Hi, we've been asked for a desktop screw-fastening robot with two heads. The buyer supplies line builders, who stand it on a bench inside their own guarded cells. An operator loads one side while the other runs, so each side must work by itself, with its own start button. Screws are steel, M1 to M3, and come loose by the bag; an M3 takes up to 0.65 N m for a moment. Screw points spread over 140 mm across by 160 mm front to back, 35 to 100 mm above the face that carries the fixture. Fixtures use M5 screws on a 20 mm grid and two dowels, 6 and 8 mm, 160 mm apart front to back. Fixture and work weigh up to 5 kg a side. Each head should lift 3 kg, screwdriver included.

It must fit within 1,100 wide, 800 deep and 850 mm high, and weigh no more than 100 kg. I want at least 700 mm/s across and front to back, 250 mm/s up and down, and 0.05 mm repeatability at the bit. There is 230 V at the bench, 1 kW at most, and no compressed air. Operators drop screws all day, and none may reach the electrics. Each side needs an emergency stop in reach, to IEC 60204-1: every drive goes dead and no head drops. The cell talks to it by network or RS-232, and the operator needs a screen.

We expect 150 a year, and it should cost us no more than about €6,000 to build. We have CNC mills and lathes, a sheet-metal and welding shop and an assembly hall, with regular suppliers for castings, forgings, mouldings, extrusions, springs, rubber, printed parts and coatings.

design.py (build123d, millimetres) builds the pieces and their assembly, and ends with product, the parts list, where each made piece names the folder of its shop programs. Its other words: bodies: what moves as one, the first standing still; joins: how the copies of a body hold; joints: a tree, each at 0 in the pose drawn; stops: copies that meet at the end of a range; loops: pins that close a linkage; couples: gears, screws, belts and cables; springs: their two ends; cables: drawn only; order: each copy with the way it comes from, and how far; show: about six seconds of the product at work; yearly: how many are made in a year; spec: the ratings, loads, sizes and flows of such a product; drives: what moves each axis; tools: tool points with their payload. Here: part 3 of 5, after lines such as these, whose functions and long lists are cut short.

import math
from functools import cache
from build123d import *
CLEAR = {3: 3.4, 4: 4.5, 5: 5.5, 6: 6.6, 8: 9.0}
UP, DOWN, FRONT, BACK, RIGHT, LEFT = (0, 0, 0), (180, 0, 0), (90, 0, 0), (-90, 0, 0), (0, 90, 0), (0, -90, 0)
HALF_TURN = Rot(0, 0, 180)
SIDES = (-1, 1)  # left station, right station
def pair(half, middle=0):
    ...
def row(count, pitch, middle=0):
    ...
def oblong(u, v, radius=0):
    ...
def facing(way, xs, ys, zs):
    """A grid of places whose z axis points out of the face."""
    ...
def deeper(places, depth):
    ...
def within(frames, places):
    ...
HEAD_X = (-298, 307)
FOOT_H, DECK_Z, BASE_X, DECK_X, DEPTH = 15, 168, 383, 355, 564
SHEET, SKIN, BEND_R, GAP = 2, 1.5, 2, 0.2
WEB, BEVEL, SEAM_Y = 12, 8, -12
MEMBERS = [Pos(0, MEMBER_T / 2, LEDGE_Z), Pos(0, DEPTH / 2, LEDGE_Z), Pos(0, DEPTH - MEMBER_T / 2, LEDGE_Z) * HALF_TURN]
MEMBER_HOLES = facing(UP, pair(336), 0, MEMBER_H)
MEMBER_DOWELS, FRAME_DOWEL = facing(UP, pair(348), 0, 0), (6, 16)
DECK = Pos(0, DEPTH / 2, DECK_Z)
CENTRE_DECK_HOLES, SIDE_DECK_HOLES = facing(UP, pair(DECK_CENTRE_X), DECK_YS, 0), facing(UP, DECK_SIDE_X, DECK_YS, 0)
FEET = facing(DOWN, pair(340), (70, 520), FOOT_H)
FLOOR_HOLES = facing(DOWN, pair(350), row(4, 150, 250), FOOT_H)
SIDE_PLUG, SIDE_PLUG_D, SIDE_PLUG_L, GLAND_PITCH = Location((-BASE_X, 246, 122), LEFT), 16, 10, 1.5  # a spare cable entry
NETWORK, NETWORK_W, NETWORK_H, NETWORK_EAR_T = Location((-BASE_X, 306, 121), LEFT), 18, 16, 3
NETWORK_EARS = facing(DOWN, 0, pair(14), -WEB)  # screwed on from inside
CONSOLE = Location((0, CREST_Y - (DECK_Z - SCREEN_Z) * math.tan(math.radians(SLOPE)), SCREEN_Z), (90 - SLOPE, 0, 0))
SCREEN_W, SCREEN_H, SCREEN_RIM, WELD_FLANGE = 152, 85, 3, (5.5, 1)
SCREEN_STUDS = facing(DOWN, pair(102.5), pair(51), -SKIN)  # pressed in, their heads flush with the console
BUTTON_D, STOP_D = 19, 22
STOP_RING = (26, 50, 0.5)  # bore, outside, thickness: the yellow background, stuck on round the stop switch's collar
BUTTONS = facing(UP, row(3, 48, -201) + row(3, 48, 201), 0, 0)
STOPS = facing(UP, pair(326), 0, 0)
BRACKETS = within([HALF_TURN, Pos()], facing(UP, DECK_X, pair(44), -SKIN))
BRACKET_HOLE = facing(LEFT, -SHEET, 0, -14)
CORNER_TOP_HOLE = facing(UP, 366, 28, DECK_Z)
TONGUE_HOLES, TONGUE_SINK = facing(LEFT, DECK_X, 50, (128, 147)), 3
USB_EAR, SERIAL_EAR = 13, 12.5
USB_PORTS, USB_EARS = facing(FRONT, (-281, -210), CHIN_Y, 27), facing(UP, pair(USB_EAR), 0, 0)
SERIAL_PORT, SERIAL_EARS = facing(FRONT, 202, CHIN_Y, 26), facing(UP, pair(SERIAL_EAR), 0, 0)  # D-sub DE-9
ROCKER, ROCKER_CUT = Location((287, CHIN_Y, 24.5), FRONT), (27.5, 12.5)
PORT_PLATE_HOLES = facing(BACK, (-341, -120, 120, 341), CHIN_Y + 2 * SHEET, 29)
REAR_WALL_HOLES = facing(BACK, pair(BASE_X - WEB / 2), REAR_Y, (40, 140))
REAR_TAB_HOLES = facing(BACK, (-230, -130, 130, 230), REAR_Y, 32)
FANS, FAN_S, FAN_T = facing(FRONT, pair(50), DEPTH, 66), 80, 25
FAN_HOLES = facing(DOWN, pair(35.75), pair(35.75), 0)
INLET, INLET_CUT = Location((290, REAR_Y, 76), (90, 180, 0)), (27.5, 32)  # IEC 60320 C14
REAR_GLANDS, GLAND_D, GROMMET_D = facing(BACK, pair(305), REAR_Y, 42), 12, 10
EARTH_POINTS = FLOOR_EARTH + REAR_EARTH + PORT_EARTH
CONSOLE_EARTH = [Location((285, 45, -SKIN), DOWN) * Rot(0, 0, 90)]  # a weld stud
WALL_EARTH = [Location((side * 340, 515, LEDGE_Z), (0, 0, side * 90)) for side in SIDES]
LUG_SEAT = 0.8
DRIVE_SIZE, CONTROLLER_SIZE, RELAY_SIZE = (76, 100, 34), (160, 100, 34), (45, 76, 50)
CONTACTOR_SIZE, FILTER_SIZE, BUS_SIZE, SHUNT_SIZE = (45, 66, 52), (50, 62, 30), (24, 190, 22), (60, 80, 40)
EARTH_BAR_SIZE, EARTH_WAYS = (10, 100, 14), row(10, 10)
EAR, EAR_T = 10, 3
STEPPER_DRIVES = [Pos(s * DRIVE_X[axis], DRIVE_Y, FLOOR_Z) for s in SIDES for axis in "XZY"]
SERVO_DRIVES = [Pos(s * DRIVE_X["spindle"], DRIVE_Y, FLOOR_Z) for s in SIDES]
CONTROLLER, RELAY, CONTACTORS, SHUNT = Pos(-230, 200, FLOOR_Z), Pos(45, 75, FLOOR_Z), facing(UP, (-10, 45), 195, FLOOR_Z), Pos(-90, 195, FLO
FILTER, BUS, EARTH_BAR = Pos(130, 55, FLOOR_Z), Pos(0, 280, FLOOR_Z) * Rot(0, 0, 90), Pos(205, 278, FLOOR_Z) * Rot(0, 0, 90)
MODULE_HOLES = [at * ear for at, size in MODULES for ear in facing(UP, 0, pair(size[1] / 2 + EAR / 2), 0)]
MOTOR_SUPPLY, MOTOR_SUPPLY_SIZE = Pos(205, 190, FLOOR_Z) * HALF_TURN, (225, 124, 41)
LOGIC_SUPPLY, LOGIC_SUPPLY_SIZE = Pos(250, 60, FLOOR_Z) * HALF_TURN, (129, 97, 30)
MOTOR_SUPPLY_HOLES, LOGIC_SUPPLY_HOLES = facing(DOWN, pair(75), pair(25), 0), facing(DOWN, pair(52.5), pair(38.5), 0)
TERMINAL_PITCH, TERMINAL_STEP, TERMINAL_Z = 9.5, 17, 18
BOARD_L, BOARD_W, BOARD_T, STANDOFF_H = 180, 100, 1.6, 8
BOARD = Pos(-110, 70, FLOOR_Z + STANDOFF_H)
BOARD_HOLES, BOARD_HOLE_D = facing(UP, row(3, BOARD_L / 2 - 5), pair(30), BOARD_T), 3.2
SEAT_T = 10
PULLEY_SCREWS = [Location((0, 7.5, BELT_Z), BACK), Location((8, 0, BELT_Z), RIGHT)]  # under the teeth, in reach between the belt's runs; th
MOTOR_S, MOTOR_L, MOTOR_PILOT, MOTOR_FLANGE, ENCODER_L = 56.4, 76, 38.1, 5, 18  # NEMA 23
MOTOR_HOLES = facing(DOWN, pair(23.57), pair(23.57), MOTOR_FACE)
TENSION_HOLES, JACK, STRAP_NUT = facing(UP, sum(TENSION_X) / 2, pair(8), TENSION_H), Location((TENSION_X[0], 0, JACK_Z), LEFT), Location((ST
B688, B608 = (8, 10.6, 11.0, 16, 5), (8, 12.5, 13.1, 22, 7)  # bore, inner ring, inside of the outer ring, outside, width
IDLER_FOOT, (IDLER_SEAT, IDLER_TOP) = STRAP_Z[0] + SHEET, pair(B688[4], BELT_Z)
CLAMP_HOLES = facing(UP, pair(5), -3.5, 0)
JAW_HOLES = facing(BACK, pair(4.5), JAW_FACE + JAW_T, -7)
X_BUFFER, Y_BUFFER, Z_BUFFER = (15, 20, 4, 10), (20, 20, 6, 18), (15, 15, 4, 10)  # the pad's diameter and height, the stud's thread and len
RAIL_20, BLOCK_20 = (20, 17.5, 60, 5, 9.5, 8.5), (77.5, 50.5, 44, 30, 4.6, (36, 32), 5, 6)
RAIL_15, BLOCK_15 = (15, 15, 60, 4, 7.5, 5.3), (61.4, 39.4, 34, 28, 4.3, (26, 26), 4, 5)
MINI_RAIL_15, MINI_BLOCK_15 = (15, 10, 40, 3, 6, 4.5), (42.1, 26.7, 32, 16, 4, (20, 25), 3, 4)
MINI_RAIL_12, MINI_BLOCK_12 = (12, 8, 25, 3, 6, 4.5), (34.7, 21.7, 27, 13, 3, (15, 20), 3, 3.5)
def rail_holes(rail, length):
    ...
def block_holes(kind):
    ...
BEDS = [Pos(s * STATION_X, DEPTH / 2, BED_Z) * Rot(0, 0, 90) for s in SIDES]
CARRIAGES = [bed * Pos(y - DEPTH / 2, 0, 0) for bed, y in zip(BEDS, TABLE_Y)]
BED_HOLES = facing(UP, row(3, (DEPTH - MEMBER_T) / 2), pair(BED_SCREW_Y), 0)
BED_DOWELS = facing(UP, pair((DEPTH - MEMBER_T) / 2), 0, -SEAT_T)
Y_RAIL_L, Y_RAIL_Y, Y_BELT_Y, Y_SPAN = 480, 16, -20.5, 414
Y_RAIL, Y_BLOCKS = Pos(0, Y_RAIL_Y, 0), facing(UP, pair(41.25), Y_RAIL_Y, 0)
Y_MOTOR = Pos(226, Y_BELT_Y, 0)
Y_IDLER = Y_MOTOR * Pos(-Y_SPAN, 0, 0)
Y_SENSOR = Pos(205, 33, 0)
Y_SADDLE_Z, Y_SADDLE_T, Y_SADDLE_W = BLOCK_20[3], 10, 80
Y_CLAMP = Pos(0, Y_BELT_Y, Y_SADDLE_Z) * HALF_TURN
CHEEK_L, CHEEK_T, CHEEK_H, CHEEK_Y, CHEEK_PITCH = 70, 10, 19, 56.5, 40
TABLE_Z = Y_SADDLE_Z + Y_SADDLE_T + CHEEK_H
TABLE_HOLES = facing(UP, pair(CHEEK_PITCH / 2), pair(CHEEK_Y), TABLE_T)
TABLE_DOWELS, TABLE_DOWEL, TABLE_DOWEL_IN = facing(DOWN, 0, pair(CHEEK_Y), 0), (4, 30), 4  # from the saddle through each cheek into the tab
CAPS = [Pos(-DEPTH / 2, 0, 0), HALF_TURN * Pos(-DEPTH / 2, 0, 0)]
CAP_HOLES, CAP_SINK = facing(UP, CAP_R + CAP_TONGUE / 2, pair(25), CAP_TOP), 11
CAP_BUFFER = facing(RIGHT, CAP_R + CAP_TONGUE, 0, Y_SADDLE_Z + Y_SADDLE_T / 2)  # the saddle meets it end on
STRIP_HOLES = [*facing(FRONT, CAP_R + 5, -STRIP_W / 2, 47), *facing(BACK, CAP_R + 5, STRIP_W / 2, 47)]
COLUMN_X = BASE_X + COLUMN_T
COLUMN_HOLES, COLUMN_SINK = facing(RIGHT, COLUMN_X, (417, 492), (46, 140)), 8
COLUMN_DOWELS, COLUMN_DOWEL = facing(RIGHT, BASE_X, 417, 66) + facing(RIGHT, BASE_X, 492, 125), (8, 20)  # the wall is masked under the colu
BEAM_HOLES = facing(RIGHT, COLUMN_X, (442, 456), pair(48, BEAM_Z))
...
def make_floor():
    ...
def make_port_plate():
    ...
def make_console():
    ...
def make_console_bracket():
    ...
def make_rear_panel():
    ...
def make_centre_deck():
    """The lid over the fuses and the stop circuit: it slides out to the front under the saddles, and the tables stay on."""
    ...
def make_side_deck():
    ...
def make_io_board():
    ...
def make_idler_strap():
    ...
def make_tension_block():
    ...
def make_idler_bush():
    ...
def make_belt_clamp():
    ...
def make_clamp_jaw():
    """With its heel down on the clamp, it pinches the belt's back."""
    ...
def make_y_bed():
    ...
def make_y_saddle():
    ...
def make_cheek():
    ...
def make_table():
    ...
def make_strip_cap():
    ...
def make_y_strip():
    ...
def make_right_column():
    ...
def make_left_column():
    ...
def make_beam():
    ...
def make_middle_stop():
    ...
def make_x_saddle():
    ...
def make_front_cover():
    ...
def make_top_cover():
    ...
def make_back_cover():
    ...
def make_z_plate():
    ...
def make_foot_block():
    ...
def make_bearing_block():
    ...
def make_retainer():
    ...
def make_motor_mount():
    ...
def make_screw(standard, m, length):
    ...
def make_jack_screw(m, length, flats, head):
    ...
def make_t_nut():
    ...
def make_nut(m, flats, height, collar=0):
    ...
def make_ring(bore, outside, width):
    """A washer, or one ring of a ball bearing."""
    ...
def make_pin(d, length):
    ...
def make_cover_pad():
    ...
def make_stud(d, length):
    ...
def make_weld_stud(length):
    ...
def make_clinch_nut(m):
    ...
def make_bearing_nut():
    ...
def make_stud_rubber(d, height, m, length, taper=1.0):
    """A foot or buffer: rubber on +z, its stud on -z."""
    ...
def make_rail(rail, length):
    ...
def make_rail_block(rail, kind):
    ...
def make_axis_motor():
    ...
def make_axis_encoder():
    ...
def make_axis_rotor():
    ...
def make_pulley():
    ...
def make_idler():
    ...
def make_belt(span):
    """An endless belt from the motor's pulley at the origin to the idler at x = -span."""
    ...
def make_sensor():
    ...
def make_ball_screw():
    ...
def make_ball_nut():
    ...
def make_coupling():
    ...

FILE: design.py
@cache
def make_bit():
    """Its end butts on a pin in the chuck, clear of the servo's shaft."""
    tip, top = BIT_Z
    with BuildPart() as bit:
        turned([(0, tip), (1.8, tip + 1.5), (1.8, tip + BIT_TIP - 2), (BIT_D, tip + BIT_TIP), (BIT_D, top - 0.5), (BIT_D - 1, top), (0, top)])
        block(pair(BIT_D), (BIT_FLAT, BIT_D), (BIT_SCREW_Z - 3, top), Mode.SUBTRACT)
        for a in SIDES:
            for b in SIDES:  # the flutes of the cross
                block((0.25 * a, 2 * a), (0.25 * b, 2 * b), (tip, tip + 3), Mode.SUBTRACT)
    return bit.part


@cache
def make_gland():
    top = SLEEVE_L + LID_T
    with BuildPart() as gland:
        hexagon(16, (top, top + 4))
        rod(GLAND_D, (SLEEVE_L - 1, top))
        rod(15, (top + 4, top + GLAND_H))
        rod(6.4, (0, 2 * top), mode=Mode.SUBTRACT)
    return gland.part


@cache
def make_gland_boot():
    low, high = SLEEVE_L + LID_T + GLAND_H, SLEEVE_L + LID_T + BOOT_H
    ribs = [(13.5 - 0.5 * k - step, low + 16 + 7 * k + rise) for k in range(8) for step, rise in ((0, 0), (0.8, 0), (0.8, 1.5), (0.1, 1.5))]
    with BuildPart() as boot:
        turned([(6.4, low), (20, low), (21, low + 1), (21, low + 7), (14, low + 8.5), *ribs, (9.5, high), (6.4, high)])
    return boot.part


@cache
def make_socket():
    with BuildPart() as socket:
        turned([(0, -14), (10, -14), (10, -10), (SOCKET_D, -10), (SOCKET_D, 0), (20, 0), (20, 2), (SOCKET_D, 2), (SOCKET_D, 8), (0, 8)])
    return socket.part


@cache
def make_angled_plug():
    with BuildPart() as plug:
        turned([(SOCKET_D, 2), (20, 2), (20, 9), (SOCKET_D, 9), (SOCKET_D, PLUG_OUT), (0, PLUG_OUT), (0, 8), (SOCKET_D, 8)])
        turned([(0, -12), (18, -12), (21, -10), (21, 4), (19, 5), (19, 16), (21, 17), (21, PLUG_L - 2), (17, PLUG_L), (6.4, PLUG_L), (6.4, PLUG_L - 4), (0, PLUG_L - 4)],
               [Location((0, 0, PLUG_OUT), FRONT)])
        rod(SOCKET_D, (2, 8), mode=Mode.SUBTRACT)
    return plug.part


def chain_joint(x, way, eyes):
    """One end of a drag chain's link, which lies toward way: the outer plates with their eyes, or the inner ones with their pins."""
    faces = [Location((x, 0, 0), turn) * Pos(0, 0, CHAIN_W / 2) for turn in (FRONT, BACK)]
    outer, inner = (-CHAIN_WALL, 0), (-2 * CHAIN_WALL - 0.1, -CHAIN_WALL - 0.1)
    for side in SIDES:
        block((x + way * 4.5, x + way * CHAIN_PITCH / 2), (side * (CHAIN_W / 2 + inner[0]), side * CHAIN_W / 2), pair(CHAIN_H / 2))
    rod(CHAIN_H + 0.4, (inner[0], outer[0]) if eyes else (inner[1], 0), faces, Mode.SUBTRACT)
    rod(CHAIN_H, outer if eyes else inner, faces)
    if eyes:
        drill(faces, CHAIN_PIN + 0.15, CHAIN_WALL)
    else:
        rod(CHAIN_PIN, (inner[1], -0.3), faces)


@cache
def make_chain_link():
    with BuildPart() as link:
        chain_joint(0, 1, True)
        chain_joint(CHAIN_PITCH, -1, False)
        for z in pair((CHAIN_H - CHAIN_WALL) / 2):  # cross bars
            block(pair(4, CHAIN_PITCH / 2), pair(CHAIN_W / 2 - 2 * CHAIN_WALL - 0.3), pair(CHAIN_WALL / 2, z))
            block(pair(1.5, CHAIN_PITCH / 2), pair(CHAIN_W / 2 - CHAIN_WALL), pair(CHAIN_WALL / 2, z))
    return link.part


@cache
def make_chain_bracket(eyes):
    low = -CHAIN_H / 2
    with BuildPart() as bracket:
        chain_joint(0, -1, eyes)
        for span in (pair(CHAIN_WALL / 2, side * (CHAIN_W - CHAIN_WALL) / 2) for side in SIDES):
            prism([(-CHAIN_FOOT, low), (-CHAIN_PITCH / 2, low), (-CHAIN_PITCH / 2, -low), (-CHAIN_FOOT, low + CHAIN_FOOT_T + 2)], "Y", span)
        block((-CHAIN_FOOT, -CHAIN_PITCH / 2), pair(CHAIN_W / 2), (low, low + CHAIN_FOOT_T))
        drill(deeper(CHAIN_HOLES, -low - CHAIN_FOOT_T), CLEAR[4], CHAIN_FOOT_T)
    return bracket.part


# ================================================================ bought electrics
@cache
def make_module(size, hole=CLEAR[4]):
    """A cased unit with two fixing ears and a row of plug-in terminals at each end of its top."""
    width, length, height = size
    with BuildPart() as module:
        block(pair(width / 2), pair(length / 2 + EAR), (0, EAR_T))
        block(pair(width / 2), pair(length / 2), (0, height - 4))
        for side in SIDES:
            block(pair(width / 2 - 2), (side * (length / 2 - 11), side * (length / 2 - 1)), (0, height))
        if length > 60:  # cooling ribs
            for x in row(int(width // 8), 8):
                block(pair(1.5, x), pair(length / 2 - 14), (0, height))
        drill(facing(UP, 0, pair(length / 2 + EAR / 2), EAR_T), hole, EAR_T)
    return module.part


@cache
def make_earth_bar():
    width, length, height = EARTH_BAR_SIZE
    with BuildPart() as bar:
        block(pair(width / 2), pair(length / 2 + EAR), (0, EAR_T))
        block(pair(width / 2), pair(length / 2), (0, height))
        rod(6, (0, 3), facing(RIGHT, width / 2, EARTH_WAYS, height - 5))  # a clamping screw to each way
        drill(facing(UP, 0, pair(length / 2 + EAR / 2), EAR_T), CLEAR[4], EAR_T)
    return bar.part


@cache
def make_supply(size, terminals, m):
    length, width, height = size
    with BuildPart() as supply:
        block((-length / 2, length / 2 - TERMINAL_STEP), pair(width / 2), (0, height))
        block(pair(length / 2), pair(width / 2), (0, TERMINAL_Z))
        for y in row(terminals + 1, TERMINAL_PITCH):  # barriers between the terminals
            block((length / 2 - TERMINAL_STEP, length / 2 - 2), pair(0.6, y), (0, TERMINAL_Z + 6))
        slot(facing(UP, row(3, length / 4, -10), row(8, 10), height), length / 5, 4, 2)
        drill(MOTOR_SUPPLY_HOLES if m == 4 else LOGIC_SUPPLY_HOLES, m, 5)
    return supply.part


@cache
def make_fan_frame():
    with BuildPart() as frame:
        prism(oblong(pair(FAN_S / 2), pair(FAN_S / 2), 4), "Z", (0, FAN_T))
        rod(FAN_S - 3.6, (0, FAN_T), mode=Mode.SUBTRACT)
        block(pair(FAN_S / 2), pair(1.5), (0, 3))
        block(pair(1.5), pair(FAN_S / 2), (0, 3))
        rod(35, (0, 4))
        drill(FAN_HOLES, 4.3, FAN_T)
    return frame.part


@cache
def make_fan_rotor():
    with BuildPart() as wheel:
        rod(35, (4, FAN_T - 1))
        with Locations(*[Rot(0, 0, k * 360 / 7) * Location((26, 0, 14), (40, 0, 0)) for k in range(7)]):
            Box(21, 20, 1.2)
    return wheel.part


@cache
def make_inlet():
    with BuildPart() as inlet:
        prism(oblong(pair(15.5), pair(18), 2), "Z", (0, 3))
        prism(oblong(pair(INLET_CUT[0] / 2 - 0.1), pair(INLET_CUT[1] / 2 - 0.1), 2), "Z", (-24, 0))
        prism(mirrored([(12.2, -3), (12.2, 8), (7, 13)]), "Z", (-14, 3), Mode.SUBTRACT)
        window([Pos(0, -10.2, 3)], 24, 9, 0.8)  # fuse drawer
        for x, y in ((-7, 3), (7, 3), (0, 7)):
            block(pair(1, x), pair(2, y), (-32, 0))
        for side in SIDES:  # snaps
            prism([(side * 13, -SHEET), (side * 14.3, -SHEET), (side * 13, -12)], "Y", pair(4))
    return inlet.part


@cache
def make_rocker_frame():
    with BuildPart() as frame:
        prism(oblong(pair(15), pair(8), 1), "Z", (0, 2))
        block(pair(ROCKER_CUT[0] / 2 - 0.1), pair(ROCKER_CUT[1] / 2 - 0.1), (-20, 0))
        window([Pos(0, 0, 2)], 21, 11, 4)
        for x in row(4, 7):
            block(pair(0.4, x), pair(3), (-28, -20))
        for side in SIDES:  # snaps
            prism([(side * 13, -SHEET), (side * 14.3, -SHEET), (side * 13, -12)], "Y", pair(3))
    return frame.part


@cache
def make_rocker():
    with BuildPart() as rocker:
        prism([(-10.4, -2), (10.4, -2), (10.4, 2.5), (0, 3), (-10.4, 6)], "Y", pair(5.4))
    return rocker.part


@cache
def make_panel_socket(width, height, ears, mouth):
    """A socket that is screwed behind the port plate."""
    with BuildPart() as socket:
        prism(oblong(pair(ears + 4), pair(6), 3), "Z", (-SHEET - 7, -SHEET))
        block(pair(9), pair(5.5), (-30, -SHEET))
        prism(oblong(pair(width / 2), pair(height / 2), height / 4), "Z", (-SHEET, mouth))
        window([Pos(0, 0, mouth)], width - 1.5, height - 1.5, 8, height / 5)
        block(pair(width / 2 - 2), (0, 1.8), (mouth - 8, mouth - 1))
        drill(facing(UP, pair(ears), 0, -SHEET), 3, 6)
    return socket.part


@cache
def make_network_socket():
    with BuildPart() as socket:
        prism(oblong(pair(NETWORK_H / 2 - GAP), pair(NETWORK_W / 2 - GAP), 3), "Z", (-WEB - 14, -1))
        prism(oblong(pair(6.5), pair(18), 3), "Z", (-WEB - NETWORK_EAR_T, -WEB))
        window([Pos(0, 0, -1)], 8.5, 11.8, 14)  # RJ45
        rod(CLEAR[3], (0, NETWORK_EAR_T), NETWORK_EARS, Mode.SUBTRACT)
    return socket.part


@cache
def make_screw_plug():
    with BuildPart() as plug:
        turned([(0, 0), (SIDE_PLUG_D, 0), (SIDE_PLUG_D, 1 - SIDE_PLUG_L), (SIDE_PLUG_D - 2, -SIDE_PLUG_L), (0, -SIDE_PLUG_L)])
        hexagon(8, (-5, 0), Mode.SUBTRACT)
    return plug.part


@cache
def make_rear_gland():
    with BuildPart() as gland:
        hexagon(15, (0, 4))
        turned([(0, -8), (GLAND_D, -8), (GLAND_D, 6), (15, 6), (15, 16), (11, 20), (0, 20)])
        rod(4, (-8, 20), mode=Mode.SUBTRACT)
    return gland.part


@cache
def make_grommet():
    with BuildPart() as grommet:
        turned([(5, 2), (14, 2), (14, 0), (GROMMET_D, 0), (GROMMET_D, -SHEET), (14, -SHEET), (12, -SHEET - 2), (5, -SHEET - 2)])
    return grommet.part


@cache
def make_lead_clip():
    """A nylon P-clip: its band runs round the lead, and both legs lie under the screw."""
    eye, bend, axis, upper = (CLIP_D + CLIP_T) / 2, CLIP_BEND + CLIP_T / 2, CLIP_EYE.position.Z, CLIP_LEGS - CLIP_T / 2
    fall = math.degrees(math.asin((axis - upper - bend) / (eye + bend)))
    knee = (eye + bend) * math.cos(math.radians(fall))
    with BuildPart() as clip:
        with BuildLine(Plane.XZ) as band:
            Line((CLIP_END, CLIP_T / 2), (0, CLIP_T / 2))
            CenterArc((0, axis), eye, -90, -270 - fall)
            CenterArc((knee, upper + bend), bend, 180 - fall, 90 + fall)
            Line((knee, upper), (CLIP_END, upper))
        with BuildSketch(Plane(origin=(CLIP_END, 0, CLIP_T / 2), x_dir=(0, 1, 0), z_dir=(-1, 0, 0))):
            Rectangle(CLIP_W, CLIP_T)
        sweep(path=band.line)
        drill(deeper([CLIP_SCREW], -CLIP_LEGS), CLIP_HOLE, CLIP_LEGS)
        fillet(clip.edges().filter_by(Axis.Z).group_by(Axis.X)[-1], 0.4 * CLIP_W)
    return clip.part


@cache
def make_ring_lug():
    with BuildPart() as lug:
        rod(8, (0, LUG_SEAT))
        block(pair(2), (0, 9), (0, LUG_SEAT))
        block(pair(2.5), (8, 17), (0, 5))
        drill([Pos(0, 0, 1)], 4.3, 1)
    return lug.part


@cache
def make_screen_case():
    with BuildPart() as case:
        prism(oblong(pair(109), pair(57), 3), "Z", (-SKIN - SCREEN_RIM, -SKIN))
        prism(oblong(pair(94), pair(52), 3), "Z", (-26, -SKIN))
        rod(CLEAR[3], (0, SCREEN_RIM), SCREEN_STUDS, Mode.SUBTRACT)
    return case.part


@cache
def make_screen_glass():
    with BuildPart() as glass:
        prism(oblong(pair(SCREEN_W / 2 - 0.3), pair(SCREEN_H / 2 - 0.3), 1), "Z", (-SKIN, -0.8))
    return glass.part


@cache
def make_button():
    with BuildPart() as body:
        turned([(0, -30), (17, -30), (17, -16), (BUTTON_D, -16), (BUTTON_D, 0), (22, 0), (22, 0.8), (18, 2), (15, 2), (15, 0), (14.4, 0), (14.4, 1.8), (13.5, 2.3), (0, 2.3)])
        for x in pair(4.75):
            block(pair(0.3, x), pair(1.4), (-37, -30))
    return body.part


@cache
def make_stop_body():
    with BuildPart() as body:
        turned([(0, -38), (20, -38), (20, -18), (STOP_D, -18), (STOP_D, 0), (25, 0), (25, 3), (17, 3), (17, 9), (0, 9)])
        for x in row(4, 4):
            block(pair(0.3, x), pair(1.4), (-45, -38))
    return body.part


@cache
def make_stop_head():
    with BuildPart() as head:
        turned([(0, 9), (27, 9), (30, 10.5), (30, 21), (28, 23), (18, 24.5), (0, 25)])
    return head.part


# ================================================================ bought screw feeder
@cache
def make_feeder_case():
    half = FEEDER_W / 2 - SKIN
    with BuildPart() as case:
        prism(FEEDER_OUTLINE, "Y", pair(half))
        block(HOPPER_X, pair(half - 2), (34, FEEDER_Z[1]), Mode.SUBTRACT)
        block((FEEDER_X[0], HOPPER_X[0]), pair(6), (FEEDER_NOSE - 20, FEEDER_NOSE + 26), Mode.SUBTRACT)
        block((FEEDER_X[0], FEEDER_X[0] + 8), pair(6), (FEEDER_Z[0], FEEDER_NOSE), Mode.SUBTRACT)
    return case.part


@cache
def make_feeder_guard():
    face = FEEDER_X[0] - 10
    with BuildPart() as guard:
        block((face, FEEDER_X[0]), pair(20), (15, FEEDER_NOSE + 5))
        block((face + 2, FEEDER_X[0]), pair(18), (17, FEEDER_NOSE + 5), Mode.SUBTRACT)
        window(facing(LEFT, face, pair(9), row(4, 13, 45)), 2, 10, 2)
    return guard.part


@cache
def make_feeder_side():
    with BuildPart() as side:
        prism(FEEDER_OUTLINE, "Y", pair(SKIN / 2))
        slot(facing(FRONT, row(3, 11, 26) + row(3, 11, 69), -SKIN / 2, row(7, 12, 63)), 7, 2.5, SKIN)
        slot([Location((-89, -SKIN / 2, 62), FRONT) * Rot(0, 0, 90)], 11, 3, SKIN)
    return side.part


@cache
def make_feeder_base():
    with BuildPart() as base:
        prism(oblong((FEEDER_X[0] + 2, FEEDER_X[1] - 1), pair(FEEDER_W / 2), 3), "Z", (0, FEEDER_Z[0]))
        drill(deeper(FEEDER_HOLES, SHELF_T), 4, FEEDER_Z[0])
    return base.part


@cache
def make_feeder_lid():
    with BuildPart() as lid:
        block((HOPPER_X[0] - 1, HOPPER_X[1] + 1), pair(FEEDER_W / 2), (FEEDER_Z[1], FEEDER_Z[1] + 1.5))
        for side in SIDES:
            block((15, 39), (side * FEEDER_W / 2, side * (FEEDER_W / 2 + 2)), (FEEDER_Z[1] - 11, FEEDER_Z[1] + 1.5))
    return lid.part


@cache
def make_feeder_track():
    top = FEEDER_NOSE + 4
    with BuildPart() as track:
        # Twin rails under a hold-down bar, and the notched disc at the outlet
        block((OUTLET_X + 26, HOPPER_X[0]), pair(4), (FEEDER_NOSE - 20, top))
        block((HOPPER_X[0], HOPPER_X[1] - 12), pair(4), (top - 17, top))
        block((OUTLET_X, HOPPER_X[1]), pair(1.1), (top - 14, top), Mode.SUBTRACT)
        block((OUTLET_X + 28, FEEDER_STEP + 20), pair(1.5), (top + 2.5, top + 8))
        block((FEEDER_STEP - 18, FEEDER_STEP), (-14, 14), (top + 8, top + 20))
        for side in SIDES:
            block((FEEDER_STEP - 18, FEEDER_STEP - 2), (side * 3, side * 14), (FEEDER_NOSE, top + 8))
        rod(7, (top + 20, top + 24), facing(UP, FEEDER_STEP - 9, pair(8), 0))
        block((OUTLET_X - 4, OUTLET_X + 34), pair(22), (FEEDER_NOSE, FEEDER_NOSE + 1.5))
        rod(28, (FEEDER_NOSE, top), [Pos(OUTLET_X + 12.5, 0, 0)])
        drill([Pos(OUTLET_X + 12.5, 0, top) * Rot(0, 0, a) * Pos(12.5, 0, 0) for a in (0, 90, 180, 270)], 3.4, 2.5)
    return track.part


@cache
def make_feeder_drum():
    with BuildPart() as drum:
        at = Location((HOPPER_X[1], 0, 86), LEFT)
        turned([(0, 0), (90, 0), (90, 40), (87, 40), (87, 3), (0, 3)], [at])
        with Locations(*[at * Rot(0, 0, a) * Pos(38, 0, 20) for a in range(0, 360, 45)]):
            Box(12, 1.5, 38)
    return drum.part


@cache
def make_feeder_counter():
    with BuildPart() as counter:
        block((FEEDER_STEP - 1, FEEDER_STEP), (-42, -8), (FEEDER_NOSE + 28, FEEDER_NOSE + 58))
        window(facing(LEFT, FEEDER_STEP - 1, -25, FEEDER_NOSE + 48), 14, 28, 1)
        window(facing(LEFT, FEEDER_STEP - 1, pair(8, -25), FEEDER_NOSE + 34), 7, 11, 1)
    return counter.part


@cache
def make_feeder_barrier():
    with BuildPart() as barrier:
        block(pair(5), pair(5), (0, 6))
    return barrier.part


@cache
def make_feeder_knob():
    with BuildPart() as knob:
        turned([(0, 0), (12, 0), (11, 4), (0, 4)])
    return knob.part


@cache
def make_feeder_switch():
    with BuildPart() as switch:
        prism([(-11, 0), (11, 0), (11, 1.5), (0, 1.5), (-8, 4), (-11, 1.5)], "Y", pair(8))
    return switch.part


@cache
def make_feeder_screw():
    with BuildPart() as head:
        turned([(0, 0), (5.6, 0), (5, 1), (2.5, 1.6), (0, 1.6)])
        hexagon(2, (0.6, 2), Mode.SUBTRACT)
    return head.part


# ================================================================ where the copies sit: the left station's come before the right's
def sunk(places, m):
    """The floors of counterbores."""
    return deeper(places, m + 0.5)


def rail_screws(rails, rail, length):
    return within(rails, deeper(rail_holes(rail, length), rail[5] - rail[1]))


def bisected(too_far, low, high):
    for _ in range(22):
        low, high = (low, (low + high) / 2) if too_far((low + high) / 2) else ((low + high) / 2, high)
    return low


@cache
def chain_links(reach):
    """Each link of a drag chain with its head so far from the middle: its first pin, outward and up from the fixed pin, and its angle."""
    def pins(loop):
        def path(s):
            turn = min(max(s - loop, 0) / CHAIN_R, math.pi)
            return min(s, loop) + CHAIN_R * math.sin(turn) - max(s - loop - math.pi * CHAIN_R, 0), CHAIN_R * (1 - math.cos(turn))

        runs = [0]
        for _ in range(CHAIN_LINKS):
            runs.append(bisected(lambda s: math.dist(path(s), path(runs[-1])) > CHAIN_PITCH, runs[-1], runs[-1] + 2 * CHAIN_PITCH))
        return [path(s) for s in runs]

    laid = pins(bisected(lambda loop: pins(loop)[-1][0] > reach + CHAIN_OFFSET - CHAIN_X, 0, (CHAIN_LINKS - 4) * CHAIN_PITCH))
    return [(*a, math.degrees(math.atan2(abs(b[1] - a[1]), b[0] - a[0]))) for a, b in zip(laid, laid[1:])]


HERE = [Pos()]
MOTORS = within([BEAM], X_MOTORS) + within(BEDS, [Y_MOTOR])
IDLERS = within([BEAM], X_IDLERS) + within(BEDS, [Y_IDLER])
CLAMPS = within(SADDLES, [X_CLAMP]) + within(CARRIAGES, [Y_CLAMP])
HOME_SENSORS = within([BEAM], X_SENSORS) + within(BEDS, [Y_SENSOR])
EARTH_LUGS = EARTH_POINTS + WALL_EARTH + within([CONSOLE], deeper(CONSOLE_EARTH, -WELD_FLANGE[1]))
TABLES, SCREWS = deeper(CARRIAGES, -TABLE_Z), within(HEADS, [SCREW])
THRUST_BEARINGS = within(SCREWS, facing(UP, 0, 0, (THREAD_Z[1], THREAD_Z[1] + B608[4])))
CHAIN_ENDS = [at * Pos(abs(x) + CHAIN_OFFSET - CHAIN_X, 0, 2 * CHAIN_R) for at, x in zip(CHAINS, HEAD_X)]
LINKS = [at * Location((u, 0, v + CHAIN_H / 2), (0, -angle, 0)) for at, x in zip(CHAINS, HEAD_X) for u, v, angle in chain_links(abs(x))]
JUNCTIONS = [head * at for head, at in zip(HEADS, JUNCTION_SEATS[::-1])]
SOCKETS = [head * at for head, at in zip(HEADS, COVER_SOCKETS)]
SERVOS, FLAGS = deeper(DRIVERS, -END_BOSS), deeper(within(SLIDES, [PIN]), CARRIER_Z[1] - FLAG_Z)
LEAD_CLIPS = [at for slide, head in zip(SLIDES, HEADS) for at in (slide * HOLDER_CLIP, head * PLATE_CLIP)]
PLACES = {
    # Base
    "Left wall": HERE,
    "Right wall": HERE,
    "Left corner": HERE,
    "Right corner": HERE,
    "Tongue screw": deeper(mirror_places(TONGUE_HOLES) + TONGUE_HOLES, TONGUE_SINK),
    "Corner screw": mirror_places(CORNER_TOP_HOLE) + CORNER_TOP_HOLE,
    "Cross member": MEMBERS,
    "Member dowel": deeper(within(MEMBERS, MEMBER_DOWELS), FRAME_DOWEL[1] / 2),
    "Member screw": sunk(within(MEMBERS, MEMBER_HOLES), 6),
    "Floor": HERE,
    "Floor nut": behind(MODULE_HOLES, SHEET),
    "Tab nut": behind(REAR_TAB_HOLES, 2 * SHEET),
    "Floor screw": FLOOR_HOLES,
    "Foot": FEET,
    "Port plate": HERE,
    "Port plate nut": behind(PORT_PLATE_HOLES, 2 * SHEET),
    "Port plate screw": PORT_PLATE_HOLES,
    "USB socket": USB_PORTS,
    "Serial socket": SERIAL_PORT,
    "Port screw": within(USB_PORTS, USB_EARS) + within(SERIAL_PORT, SERIAL_EARS),
    "Mains switch": [ROCKER],
    "Mains rocker": [ROCKER],
    "Network socket": [NETWORK],
    "Network screw": within([NETWORK], deeper(NETWORK_EARS, -NETWORK_EAR_T)),
    "Hole plug": [SIDE_PLUG],
    "Console": [CONSOLE],
    "Console bracket": within([CONSOLE], BRACKETS),
    "Console screw": within(within([CONSOLE], BRACKETS), BRACKET_HOLE),
    "Screen stud": within([CONSOLE], deeper(SCREEN_STUDS, SKIN)),
    "Console earth stud": within([CONSOLE], CONSOLE_EARTH),
    "Screen case": [CONSOLE],
    "Screen glass": [CONSOLE],
    "Screen nut": within([CONSOLE], deeper(SCREEN_STUDS, -SCREEN_RIM)),
    "Button": within([CONSOLE], BUTTONS),
    "Button nut": within([CONSOLE], behind(BUTTONS, SKIN)),
    "Stop ring": within([CONSOLE], STOPS),
    "Stop switch": within([CONSOLE], STOPS),
    "Stop mushroom": within([CONSOLE], STOPS),
    "Stop nut": within([CONSOLE], behind(STOPS, SKIN)),
    "Rear panel": HERE,
    "Rear screw": REAR_WALL_HOLES + REAR_TAB_HOLES,
    "Fan frame": FANS,
    "Fan wheel": FANS,
    "Fan screw": deeper(within(FANS, FAN_HOLES), -SHEET),
    "Fan nut": behind(within(FANS, FAN_HOLES), FAN_T),
    "Mains inlet": [INLET],
    "Rear gland": REAR_GLANDS,
    "Rear gland nut": behind(REAR_GLANDS, SHEET),
    "Centre deck": [DECK],
    "Side deck": [DECK * HALF_TURN, DECK],
    "Deck screw": within([DECK], CENTRE_DECK_HOLES) + within([DECK * HALF_TURN, DECK], SIDE_DECK_HOLES),
    # Electrics on the floor
    "Stepper drive": STEPPER_DRIVES,
    "Servo drive": SERVO_DRIVES,
    "Controller": [CONTROLLER],
    "Safety relay": [RELAY],
    "Contactor": CONTACTORS,
    "Mains filter": [FILTER],
    "Bus terminal": [BUS],
    "Shunt clamp": [SHUNT],
    "Earth bar": [EARTH_BAR],
    "Module screw": deeper(MODULE_HOLES, -EAR_T),
    "Motor supply": [MOTOR_SUPPLY],
    "Motor supply screw": deeper(within([MOTOR_SUPPLY], MOTOR_SUPPLY_HOLES), -SHEET),
    "Logic supply": [LOGIC_SUPPLY],
    "Logic supply screw": deeper(within([LOGIC_SUPPLY], LOGIC_SUPPLY_HOLES), -SHEET),
    "Earth lug": EARTH_LUGS,
    "Earth stud": deeper(EARTH_POINTS, SHEET),
    "Earth nut": deeper(EARTH_LUGS[:4] + EARTH_LUGS[6:], -LUG_SEAT),
    "Earth screw": deeper(WALL_EARTH, -LUG_SEAT),
    "Board standoff": deeper(within([BOARD], BOARD_HOLES), BOARD_T + STANDOFF_H + SHEET),
    "IO board": [BOARD],
    "Board screw": within([BOARD], BOARD_HOLES),
    # Belt drives, in the order X1, X2, Y1, Y2
    "Axis motor": MOTORS,
    "Axis encoder": MOTORS,
    "Axis rotor": MOTORS,
    "Axis motor screw": within(MOTORS, deeper(MOTOR_HOLES, -MOTOR_FLANGE)),
    "Pulley": MOTORS,
    "Pulley screw": within(MOTORS, PULLEY_SCREWS),
    "Idler": IDLERS,
    "Idler core": deeper(IDLERS, -IDLER_SEAT),
    "Idler bush": deeper(IDLERS, -IDLER_FOOT),
    "Idler washer": deeper(IDLERS, -IDLER_TOP),
    "Idler screw": deeper(IDLERS, -IDLER_TOP - 1),
    "Idler nut": behind(IDLERS, SEAT_T),
    "Idler strap": IDLERS,
    "Strap nut": within(IDLERS, [STRAP_NUT]),
    "Tension block": IDLERS,
    "Tension block screw": within(IDLERS, TENSION_HOLES),
    "Jack screw": within(IDLERS, [JACK]),
    "X belt": MOTORS[:2],
    "Y belt": MOTORS[2:],
    "Belt clamp": CLAMPS,
    "Clamp jaw": CLAMPS,
    "Jaw screw": within(CLAMPS, JAW_HOLES),
    "Clamp screw": sunk(deeper(within(CLAMPS[:2], CLAMP_HOLES), -X_SADDLE_T) + deeper(within(CLAMPS[2:], CLAMP_HOLES), -Y_SADDLE_T), 4),
    "Home sensor": HOME_SENSORS,
    "Home sensor nut": behind(HOME_SENSORS, SEAT_T),
    # Y axes
    "Y bed": BEDS,
    "Bed dowel": deeper(within(BEDS, BED_DOWELS), FRAME_DOWEL[1] / 2),
    "Bed screw": sunk(within(BEDS, BED_HOLES), 5),
    "Y rail": within(BEDS, [Y_RAIL]),
    "Y rail screw": rail_screws(within(BEDS, [Y_RAIL]), RAIL_20, Y_RAIL_L),
    "Y block": within(CARRIAGES, Y_BLOCKS),
    "Y block screw": sunk(deeper(within(within(CARRIAGES, Y_BLOCKS), block_holes(BLOCK_20)), -Y_SADDLE_T), 5),
    "Y saddle": CARRIAGES,
    "Cheek": within(CARRIAGES, facing(UP, 0, pair(CHEEK_Y), TABLE_Z - CHEEK_H)),
    "Table": TABLES,

    "Table dowel": behind(within(TABLES, TABLE_DOWELS), TABLE_DOWEL_IN - TABLE_DOWEL[1]),
    "Table screw": sunk(within(TABLES, TABLE_HOLES), 4),
    "Strip cap": within(BEDS, CAPS),
    "Y buffer": within(within(BEDS, CAPS), CAP_BUFFER),
    "Cap screw": deeper(within(within(BEDS, CAPS), CAP_HOLES), CAP_SINK),
    "Y strip": BEDS,
    "Strip screw": within(within(BEDS, CAPS), STRIP_HOLES),
    # Gantry
    "Left column": HERE,
    "Right column": HERE,
    "Column dowel": deeper(mirror_places(COLUMN_DOWELS) + COLUMN_DOWELS, COLUMN_DOWEL[1] / 2),
    "Column screw": deeper(mirror_places(COLUMN_HOLES) + COLUMN_HOLES, COLUMN_SINK),
    "Post buffer": mirror_places(POST_BUFFERS) + POST_BUFFERS,
    "Beam": [BEAM],
    "Beam screw": sunk(mirror_places(BEAM_HOLES) + BEAM_HOLES, 6),
    "X rail": within([BEAM], X_RAILS),
    "X rail screw": rail_screws(within([BEAM], X_RAILS), RAIL_15, X_RAIL_L),
    "Middle stop": [BEAM],
    "Middle stop screw": within([BEAM], BRIDGE_HOLES),
    "Middle buffer": within([BEAM], BRIDGE_BUFFERS),
    "Cover pad": within([BEAM], COVER_PADS),
    "X block": within(SADDLES, X_RAILS),
    "X block screw": sunk(deeper(within(within(SADDLES, X_RAILS), block_holes(BLOCK_15)), -X_SADDLE_T), 4),
    "X saddle": SADDLES,
    "Lug dowel": deeper(within(SADDLES, LUG_DOWELS), LUG_DOWEL[1]),
    "Lug screw": within(SADDLES, LUG_HOLES),
    "Front cover": HERE,
    "Front cover screw": FRONT_COVER_HOLES,
    "Top cover": HERE,
    "Top cover nut": behind(within(CHAINS, CHAIN_HOLES), SHEET),
    "Top cover screw": POST_TOP_HOLES + BEAM_TOP_HOLES,
    "Back cover": HERE,
    "Back cover nut": behind(BACK_TOP_HOLES, SHEET + SKIN),
    "Back cover screw": BACK_TOP_HOLES + BACK_FOOT_HOLES,
    "Chain foot": deeper(CHAINS, -CHAIN_H / 2),
    "Chain link": LINKS,
    "Chain head": deeper(CHAIN_ENDS, -CHAIN_H / 2),
    "Chain foot screw": deeper(within(CHAINS, CHAIN_HOLES), -CHAIN_FOOT_T),
    "Chain head screw": deeper(within(CHAIN_ENDS, CHAIN_HOLES), -CHAIN_FOOT_T),
    # Heads
    "Z plate": HEADS,
    "Z rail": within(HEADS, [Z_RAIL]),
    "Z rail screw": rail_screws(within(HEADS, [Z_RAIL]), MINI_RAIL_15, Z_RAIL_L),
    "Z buffer": within(HEADS, Z_BUFFERS),
    "Z sensor": within(HEADS, [Z_SENSOR]),
    "Z sensor nut": behind(within(HEADS, [Z_SENSOR]), PLATE_T),
    "Foot block": SCREWS,
    "Foot inner ring": deeper(SCREWS, B688[4] - THREAD_Z[0]),
    "Foot outer ring": deeper(SCREWS, B688[4] - THREAD_Z[0]),
    "Bearing block": SCREWS,
    "Thrust inner ring": THRUST_BEARINGS,
    "Thrust outer ring": THRUST_BEARINGS,
    "Retainer": SCREWS,
    "Retainer screw": within(SCREWS, RETAINER_HOLES),
    "Lock nut": deeper(SCREWS, -THRUST_TOP),
    "Ball screw": within(SCREWS, [HALF_TURN]),
    "Ball nut": within(SLIDES, [SCREW]),
    "Ball nut screw": within(within(SLIDES, [SCREW]), NUT_HOLES),
    "Coupling": within(SCREWS, [HALF_TURN]),
    "Coupling screw": within(within(SCREWS, [HALF_TURN]), COUPLING_SCREWS),
    "Motor mount": SCREWS,
    "Foot block screw": sunk(within(HEADS, SUPPORT_HOLES[FOOT_BLOCK_Z]), 4),
    "Bearing block screw": sunk(within(HEADS, SUPPORT_HOLES[BEARING_BLOCK_Z]), 4),
    "Mount screw": sunk(within(HEADS, SUPPORT_HOLES[MOUNT_Z]), 4),
    "Z motor": SCREWS,
    "Z brake": SCREWS,
    "Z rotor": within(SCREWS, [HALF_TURN]),
    "Z motor screw": within(SCREWS, Z_MOTOR_HOLES),
    "Chain tray": HEADS,
    "Tray nut": behind(within(HEADS, TRAY_NUTS), SHEET),
    "Junction nut": behind(within(JUNCTIONS, JUNCTION_HOLES), SHEET),
    "Tray grommet": within(HEADS, [Pos(*LEAD_HOLE, TRAY_Z)]),
    "Tray screw": within(HEADS, TRAY_HOLES),
    "Head junction": JUNCTIONS,
    "Junction screw": deeper(within(JUNCTIONS, JUNCTION_HOLES), -EAR_T),
    "Hood plate": HEADS,
    "Hood screw": within(HEADS, HOOD_HOLES),
    "Left Z cover": HEADS[:1],
    "Right Z cover": HEADS[1:],
    "Z cover screw": within(HEADS, COVER_HOLES),
    "Driver socket": SOCKETS,
    "Driver plug": SOCKETS,
    "Socket nut": behind(SOCKETS, COVER_WALL),
    # Z slides and their floats
    "Z block": within(SLIDES, Z_BLOCKS),
    "Z block screw": sunk(deeper(within(within(SLIDES, Z_BLOCKS), block_holes(MINI_BLOCK_15)), -SLIDE_T), 3),
    "Z slide": SLIDES,
    "Nut holder": SLIDES,
    "Holder screw": within(SLIDES, HOLDER_HOLES),
    "Float rail": within(SLIDES, [FLOAT_RAIL]),
    "Float rail screw": rail_screws(within(SLIDES, [FLOAT_RAIL]), MINI_RAIL_12, FLOAT_RAIL_L),
    "Float sensor": within(SLIDES, [FLOAT_SENSOR]),
    "Float sensor nut": behind(within(SLIDES, [FLOAT_SENSOR_HOLE]), HOLDER_H),
    "Lead clip": LEAD_CLIPS,
    "Lead clip screw": deeper(within(LEAD_CLIPS, [CLIP_SCREW]), -CLIP_LEGS),
    "Float block": within(SLIDES, [FLOAT_BLOCK]),
    "Carrier": SLIDES,
    "Carrier screw": deeper(within(within(SLIDES, [FLOAT_BLOCK]), block_holes(MINI_BLOCK_12)), 3 - CARRIER_T),
    "Carrier dowel": deeper(within(SLIDES, FORK_DOWELS + GUIDE_DOWEL), SMALL_DOWEL[1] - SMALL_DOWEL_OUT),
    "Float target": FLAGS,
    "Float pin": within(SLIDES, [PIN]),
    "Float spring": within(SLIDES, [PIN]),
    "Float nut": deeper(within(SLIDES, [PIN]), CARRIER_Z[1] - HOLDER_Z[1]),
    "Target nut": deeper(FLAGS, -SKIN),
    "Driver fork": SLIDES,
    "Fork screw": sunk(within(SLIDES, FORK_HOLES), 4),
    "Fork dowel": behind(within(DRIVERS, DRIVER_DOWELS), SMALL_DOWEL_OUT - SMALL_DOWEL[1]),
    "Bit guide": SLIDES,
    "Guide screw": within(SLIDES, GUIDE_HOLES),
    # Screwdrivers
    "Driver end": DRIVERS,
    "Driver sleeve": DRIVERS,
    "Driver screw": within(DRIVERS, facing(DOWN, PORT_X, PORT_Y, SEAT_Z[0] - DRIVER.position.Z)),
    "Driver lid": DRIVERS,
    "Lid screw": within(DRIVERS, facing(UP, PORT_X, PORT_Y, SLEEVE_L + LID_T)),
    "Servo": SERVOS,
    "Servo rotor": SERVOS,
    "Servo screw": within(SERVOS, deeper(SERVO_HOLES, -SERVO_FLANGE)),
    "Spindle bearing": deeper(DRIVERS, -CHUCK_Z[1] - F8_WASHER),
    "Spindle bearing washer": deeper(DRIVERS, -CHUCK_Z[1]),
    "Chuck": DRIVERS,
    "Chuck screw": within(DRIVERS, facing(BACK, 0, 9.5, CHUCK_SCREW_Z)),
    "Chuck pin": within(DRIVERS, CHUCK_PINS),
    "Bit": DRIVERS,
    "Bit screw": within(DRIVERS, facing(BACK, 0, 7.5, BIT_SCREW_Z)),
    "Gland": DRIVERS,
    "Gland boot": DRIVERS,
    # Feeders on their shelves
    "Feeder arm": facing(UP, pair(COLUMN_X + ARM_S / 2), 0, ARM_Z),
    "Arm washer": mirror_places(ARM_HOLES) + ARM_HOLES,
    "Arm screw": deeper(mirror_places(ARM_HOLES) + ARM_HOLES, -1.6),
    "Shelf": SHELVES,
    "Shelf screw": within(SHELVES, SHELF_HOLES),
    "Stiffener": SHELVES,
    "Side stop": within(SHELVES, SIDE_STOPS),
    "Side stop screw": sunk(deeper(within(within(SHELVES, SIDE_STOPS), STOP_HOLES), -SHELF_T - STIFFENER_T), 4),
    "End stop": within(SHELVES, [END_STOP]),
    "End stop screw": deeper(within(within(SHELVES, [END_STOP]), END_STOP_HOLES), -SHELF_T),
    "Feeder base": SHELVES,
    "Feeder case": SHELVES,
    "Feeder side": within(SHELVES, facing(UP, 0, pair((FEEDER_W - SKIN) / 2), 0)),
    "Feeder lid": SHELVES,
    "Feeder track": SHELVES,
    "Feeder drum": SHELVES,
    "Feeder guard": SHELVES,
    "Feeder counter": SHELVES,
    "Feeder light barrier": within(SHELVES, facing(UP, OUTLET_X - 2, pair(28), FEEDER_NOSE)),
    "Feeder knob": within(SHELVES, [FEEDER_KNOB]),
    "Feeder switch": within(SHELVES, [FEEDER_SWITCH]),
    "Feeder case screw": within(SHELVES, FEEDER_SCREWS),
    "Feeder fixing screw": within(SHELVES, FEEDER_HOLES),
}

if __name__ == "__main__":
    assembly = Compound(children=[
        *[at * make_left_wall() for at in PLACES["Left wall"]],  # Left wall
        *[at * make_right_wall() for at in PLACES["Right wall"]],  # Right wall
        *[at * make_left_corner() for at in PLACES["Left corner"]],  # Left corner
        *[at * make_right_corner() for at in PLACES["Right corner"]],  # Right corner
        *[at * make_screw("ISO4762", 4, 20) for at in PLACES["Tongue screw"]],  # Tongue screw
        *[at * make_screw("ISO10642", 4, 20) for at in PLACES["Corner screw"]],  # Corner screw
        *[at * make_cross_member() for at in PLACES["Cross member"]],  # Cross member
        *[at * make_pin(*FRAME_DOWEL) for at in PLACES["Member dowel"]],  # Member dowel
        *[at * make_screw("ISO4762", 6, 60) for at in PLACES["Member screw"]],  # Member screw
        *[at * make_floor() for at in PLACES["Floor"]],  # Floor
        *[at * make_clinch_nut(4) for at in PLACES["Floor nut"]],  # Floor nut
        *[at * make_clinch_nut(4) for at in PLACES["Tab nut"]],  # Tab nut
        *[at * make_screw("ISO7380", 4, 8) for at in PLACES["Floor screw"]],  # Floor screw
        *[at * make_stud_rubber(30, FOOT_H, 8, 20, 0.85) for at in PLACES["Foot"]],  # Foot
        *[at * make_port_plate() for at in PLACES["Port plate"]],  # Port plate
        *[at * make_clinch_nut(4) for at in PLACES["Port plate nut"]],  # Port plate nut
        *[at * make_screw("ISO7380", 4, 6) for at in PLACES["Port plate screw"]],  # Port plate screw
        *[at * make_panel_socket(14.5, 7.5, USB_EAR, 0) for at in PLACES["USB socket"]],  # USB socket
        *[at * make_panel_socket(17.9, 9.9, SERIAL_EAR, 4) for at in PLACES["Serial socket"]],  # Serial socket
        *[at * make_screw("ISO7380", 3, 6) for at in PLACES["Port screw"]],  # Port screw
        *[at * make_rocker_frame() for at in PLACES["Mains switch"]],  # Mains switch
        *[at * make_rocker() for at in PLACES["Mains rocker"]],  # Mains rocker
        *[at * make_network_socket() for at in PLACES["Network socket"]],  # Network socket
        *[at * make_screw("ISO7380", 3, 8) for at in PLACES["Network screw"]],  # Network screw
        *[at * make_screw_plug() for at in PLACES["Hole plug"]],  # Hole plug
        *[at * make_console() for at in PLACES["Console"]],  # Console
        *[at * make_console_bracket() for at in PLACES["Console bracket"]],  # Console bracket
        *[at * make_screw("ISO7380", 4, 10) for at in PLACES["Console screw"]],  # Console screw
        *[at * make_stud(3, 10) for at in PLACES["Screen stud"]],  # Screen stud
        *[at * make_weld_stud(8) for at in PLACES["Console earth stud"]],  # Console earth stud
        *[at * make_screen_case() for at in PLACES["Screen case"]],  # Screen case
        *[at * make_screen_glass() for at in PLACES["Screen glass"]],  # Screen glass
        *[at * make_nut(3, 5.5, 2.4) for at in PLACES["Screen nut"]],  # Screen nut
        *[at * make_button() for at in PLACES["Button"]],  # Button
        *[at * make_nut(BUTTON_D, 22, 3) for at in PLACES["Button nut"]],  # Button nut
        *[at * make_ring(*STOP_RING) for at in PLACES["Stop ring"]],  # Stop ring
        *[at * make_stop_body() for at in PLACES["Stop switch"]],  # Stop switch
        *[at * make_stop_head() for at in PLACES["Stop mushroom"]],  # Stop mushroom
        *[at * make_nut(STOP_D, 25, 3) for at in PLACES["Stop nut"]],  # Stop nut
        *[at * make_rear_panel() for at in PLACES["Rear panel"]],  # Rear panel
        *[at * make_screw("ISO7380", 4, 8) for at in PLACES["Rear screw"]],  # Rear screw
        *[at * make_fan_frame() for at in PLACES["Fan frame"]],  # Fan frame
        *[at * make_fan_rotor() for at in PLACES["Fan wheel"]],  # Fan wheel
        *[at * make_screw("ISO7380", 4, 35) for at in PLACES["Fan screw"]],  # Fan screw
        *[at * make_nut(4, 7, 3.2, 1.8) for at in PLACES["Fan nut"]],  # Fan nut
        *[at * make_inlet() for at in PLACES["Mains inlet"]],  # Mains inlet
        *[at * make_rear_gland() for at in PLACES["Rear gland"]],  # Rear gland
        *[at * make_nut(GLAND_D, 15, 2.8) for at in PLACES["Rear gland nut"]],  # Rear gland nut
        *[at * make_centre_deck() for at in PLACES["Centre deck"]],  # Centre deck
        *[at * make_side_deck() for at in PLACES["Side deck"]],  # Side deck
        *[at * make_screw("ISO7380", 3, 8) for at in PLACES["Deck screw"]],  # Deck screw
        *[at * make_module(DRIVE_SIZE) for at in PLACES["Stepper drive"]],  # Stepper drive
        *[at * make_module(DRIVE_SIZE) for at in PLACES["Servo drive"]],  # Servo drive
        *[at * make_module(CONTROLLER_SIZE) for at in PLACES["Controller"]],  # Controller
        *[at * make_module(RELAY_SIZE) for at in PLACES["Safety relay"]],  # Safety relay
        *[at * make_module(CONTACTOR_SIZE) for at in PLACES["Contactor"]],  # Contactor
        *[at * make_module(FILTER_SIZE) for at in PLACES["Mains filter"]],  # Mains filter
        *[at * make_module(BUS_SIZE) for at in PLACES["Bus terminal"]],  # Bus terminal
        *[at * make_module(SHUNT_SIZE) for at in PLACES["Shunt clamp"]],  # Shunt clamp
        *[at * make_earth_bar() for at in PLACES["Earth bar"]],  # Earth bar
        *[at * make_screw("ISO7380", 4, 8) for at in PLACES["Module screw"]],  # Module screw
        *[at * make_supply(MOTOR_SUPPLY_SIZE, 9, 4) for at in PLACES["Motor supply"]],  # Motor supply
        *[at * make_screw("ISO7380", 4, 6) for at in PLACES["Motor supply screw"]],  # Motor supply screw
        *[at * make_supply(LOGIC_SUPPLY_SIZE, 7, 3) for at in PLACES["Logic supply"]],  # Logic supply
        *[at * make_screw("ISO7380", 3, 5) for at in PLACES["Logic supply screw"]],  # Logic supply screw
        *[at * make_ring_lug() for at in PLACES["Earth lug"]],  # Earth lug
        *[at * make_stud(4, 10) for at in PLACES["Earth stud"]],  # Earth stud
        *[at * make_nut(4, 7, 3.2, 1.8) for at in PLACES["Earth nut"]],  # Earth nut
        *[at * make_screw("ISO7380", 4, 8) for at in PLACES["Earth screw"]],  # Earth screw
        *[at * make_ring(3, 4.2, STANDOFF_H + SHEET) for at in PLACES["Board standoff"]],  # Board standoff
        *[at * make_io_board() for at in PLACES["IO board"]],  # IO board
        *[at * make_screw("ISO7380", 3, 6) for at in PLACES["Board screw"]],  # Board screw
        *[at * make_axis_motor() for at in PLACES["Axis motor"]],  # Axis motor
        *[at * make_axis_encoder() for at in PLACES["Axis encoder"]],  # Axis encoder
        *[at * make_axis_rotor() for at in PLACES["Axis rotor"]],  # Axis rotor
        *[at * make_screw("ISO4762", 5, 10) for at in PLACES["Axis motor screw"]],  # Axis motor screw
        *[at * make_pulley() for at in PLACES["Pulley"]],  # Pulley
        *[at * make_screw("ISO4026", 4, 4) for at in PLACES["Pulley screw"]],  # Pulley screw
        *[at * make_idler() for at in PLACES["Idler"]],  # Idler
        *[at * make_ring(*B688[:2], IDLER_TOP - IDLER_SEAT) for at in PLACES["Idler core"]],  # Idler core
        *[at * make_idler_bush() for at in PLACES["Idler bush"]],  # Idler bush
        *[at * make_ring(5.3, 10, 1) for at in PLACES["Idler washer"]],  # Idler washer
        *[at * make_screw("ISO4762", 5, 30) for at in PLACES["Idler screw"]],  # Idler screw
        *[at * make_t_nut() for at in PLACES["Idler nut"]],  # Idler nut
        *[at * make_idler_strap() for at in PLACES["Idler strap"]],  # Idler strap
        *[at * make_clinch_nut(4) for at in PLACES["Strap nut"]],  # Strap nut
        *[at * make_tension_block() for at in PLACES["Tension block"]],  # Tension block
        *[at * make_screw("ISO4762", 4, 20) for at in PLACES["Tension block screw"]],  # Tension block screw
        *[at * make_jack_screw(4, 20, 7, 2.8) for at in PLACES["Jack screw"]],  # Jack screw
        *[at * make_belt(X_SPAN) for at in PLACES["X belt"]],  # X belt
        *[at * make_belt(Y_SPAN) for at in PLACES["Y belt"]],  # Y belt
        *[at * make_belt_clamp() for at in PLACES["Belt clamp"]],  # Belt clamp
        *[at * make_clamp_jaw() for at in PLACES["Clamp jaw"]],  # Clamp jaw
        *[at * make_screw("ISO7380", 3, 12) for at in PLACES["Jaw screw"]],  # Jaw screw
        *[at * make_screw("ISO4762", 4, 12) for at in PLACES["Clamp screw"]],  # Clamp screw
        *[at * make_sensor() for at in PLACES["Home sensor"]],  # Home sensor
        *[at * make_nut(5, 8, 2.5) for at in PLACES["Home sensor nut"]],  # Home sensor nut
        *[at * make_y_bed() for at in PLACES["Y bed"]],  # Y bed
        *[at * make_pin(*FRAME_DOWEL) for at in PLACES["Bed dowel"]],  # Bed dowel
        *[at * make_screw("ISO4762", 5, 16) for at in PLACES["Bed screw"]],  # Bed screw
        *[at * make_rail(RAIL_20, Y_RAIL_L) for at in PLACES["Y rail"]],  # Y rail
        *[at * make_screw("ISO4762", 5, 16) for at in PLACES["Y rail screw"]],  # Y rail screw
        *[at * make_rail_block(RAIL_20, BLOCK_20) for at in PLACES["Y block"]],  # Y block
        *[at * make_screw("ISO4762", 5, 10) for at in PLACES["Y block screw"]],  # Y block screw
        *[at * make_y_saddle() for at in PLACES["Y saddle"]],  # Y saddle
        *[at * make_cheek() for at in PLACES["Cheek"]],  # Cheek
        *[at * make_table() for at in PLACES["Table"]],  # Table
        *[at * make_pin(*TABLE_DOWEL) for at in PLACES["Table dowel"]],  # Table dowel
        *[at * make_screw("ISO4762", 4, 30) for at in PLACES["Table screw"]],  # Table screw
        *[at * make_strip_cap() for at in PLACES["Strip cap"]],  # Strip cap
        *[at * make_stud_rubber(*Y_BUFFER) for at in PLACES["Y buffer"]],  # Y buffer
        *[at * make_screw("ISO4762", 4, 50) for at in PLACES["Cap screw"]],  # Cap screw
        *[at * make_y_strip() for at in PLACES["Y strip"]],  # Y strip
        *[at * make_screw("ISO7380", 3, 8) for at in PLACES["Strip screw"]],  # Strip screw
        *[at * make_left_column() for at in PLACES["Left column"]],  # Left column
        *[at * make_right_column() for at in PLACES["Right column"]],  # Right column
        *[at * make_pin(*COLUMN_DOWEL) for at in PLACES["Column dowel"]],  # Column dowel
        *[at * make_screw("ISO4762", 6, 30) for at in PLACES["Column screw"]],  # Column screw
        *[at * make_stud_rubber(*X_BUFFER) for at in PLACES["Post buffer"]],  # Post buffer
        *[at * make_beam() for at in PLACES["Beam"]],  # Beam
        *[at * make_screw("ISO4762", 6, 20) for at in PLACES["Beam screw"]],  # Beam screw
        *[at * make_rail(RAIL_15, X_RAIL_L) for at in PLACES["X rail"]],  # X rail
        *[at * make_screw("ISO4762", 4, 16) for at in PLACES["X rail screw"]],  # X rail screw
        *[at * make_middle_stop() for at in PLACES["Middle stop"]],  # Middle stop
        *[at * make_screw("ISO4762", 5, 16) for at in PLACES["Middle stop screw"]],  # Middle stop screw
        *[at * make_stud_rubber(*X_BUFFER) for at in PLACES["Middle buffer"]],  # Middle buffer
        *[at * make_cover_pad() for at in PLACES["Cover pad"]],  # Cover pad
        *[at * make_rail_block(RAIL_15, BLOCK_15) for at in PLACES["X block"]],  # X block
        *[at * make_screw("ISO4762", 4, 10) for at in PLACES["X block screw"]],  # X block screw
        *[at * make_x_saddle() for at in PLACES["X saddle"]],  # X saddle
        *[at * make_pin(*LUG_DOWEL) for at in PLACES["Lug dowel"]],  # Lug dowel
        *[at * make_screw("ISO4762", 5, 25) for at in PLACES["Lug screw"]],  # Lug screw
        *[at * make_front_cover() for at in PLACES["Front cover"]],  # Front cover
        *[at * make_screw("ISO7380", 4, 8) for at in PLACES["Front cover screw"]],  # Front cover screw
        *[at * make_top_cover() for at in PLACES["Top cover"]],  # Top cover
        *[at * make_clinch_nut(4) for at in PLACES["Top cover nut"]],  # Top cover nut
        *[at * make_screw("ISO7380", 4, 8) for at in PLACES["Top cover screw"]],  # Top cover screw
        *[at * make_back_cover() for at in PLACES["Back cover"]],  # Back cover
        *[at * make_clinch_nut(4) for at in PLACES["Back cover nut"]],  # Back cover nut
        *[at * make_screw("ISO7380", 4, 8) for at in PLACES["Back cover screw"]],  # Back cover screw
        *[at * make_chain_bracket(False) for at in PLACES["Chain foot"]],  # Chain foot
        *[at * make_chain_link() for at in PLACES["Chain link"]],  # Chain link
        *[at * make_chain_bracket(True) for at in PLACES["Chain head"]],  # Chain head
        *[at * make_screw("ISO7380", 4, 8) for at in PLACES["Chain foot screw"]],  # Chain foot screw
        *[at * make_screw("ISO7380", 4, 8) for at in PLACES["Chain head screw"]],  # Chain head screw
        *[at * make_z_plate() for at in PLACES["Z plate"]],  # Z plate
        *[at * make_rail(MINI_RAIL_15, Z_RAIL_L) for at in PLACES["Z rail"]],  # Z rail
        *[at * make_screw("ISO4762", 3, 12) for at in PLACES["Z rail screw"]],  # Z rail screw
        *[at * make_stud_rubber(*Z_BUFFER) for at in PLACES["Z buffer"]],  # Z buffer
        *[at * make_sensor() for at in PLACES["Z sensor"]],  # Z sensor
        *[at * make_nut(5, 8, 2.5) for at in PLACES["Z sensor nut"]],  # Z sensor nut
        *[at * make_foot_block() for at in PLACES["Foot block"]],  # Foot block
        *[at * make_ring(*B688[:2], B688[4]) for at in PLACES["Foot inner ring"]],  # Foot inner ring
        *[at * make_ring(*B688[2:]) for at in PLACES["Foot outer ring"]],  # Foot outer ring
        *[at * make_bearing_block() for at in PLACES["Bearing block"]],  # Bearing block
        *[at * make_ring(*B608[:2], B608[4]) for at in PLACES["Thrust inner ring"]],  # Thrust inner ring
        *[at * make_ring(*B608[2:]) for at in PLACES["Thrust outer ring"]],  # Thrust outer ring
        *[at * make_retainer() for at in PLACES["Retainer"]],  # Retainer
        *[at * make_screw("ISO4762", 3, 8) for at in PLACES["Retainer screw"]],  # Retainer screw
        *[at * make_bearing_nut() for at in PLACES["Lock nut"]],  # Lock nut
        *[at * make_ball_screw() for at in PLACES["Ball screw"]],  # Ball screw
        *[at * make_ball_nut() for at in PLACES["Ball nut"]],  # Ball nut
        *[at * make_screw("ISO7380", 4, 20) for at in PLACES["Ball nut screw"]],  # Ball nut screw
        *[at * make_coupling() for at in PLACES["Coupling"]],  # Coupling
        *[at * make_screw("ISO4026", 4, 6) for at in PLACES["Coupling screw"]],  # Coupling screw
        *[at * make_motor_mount() for at in PLACES["Motor mount"]],  # Motor mount
        *[at * make_screw("ISO4762", 4, 12) for at in PLACES["Foot block screw"]],  # Foot block screw
        *[at * make_screw("ISO4762", 4, 12) for at in PLACES["Bearing block screw"]],  # Bearing block screw
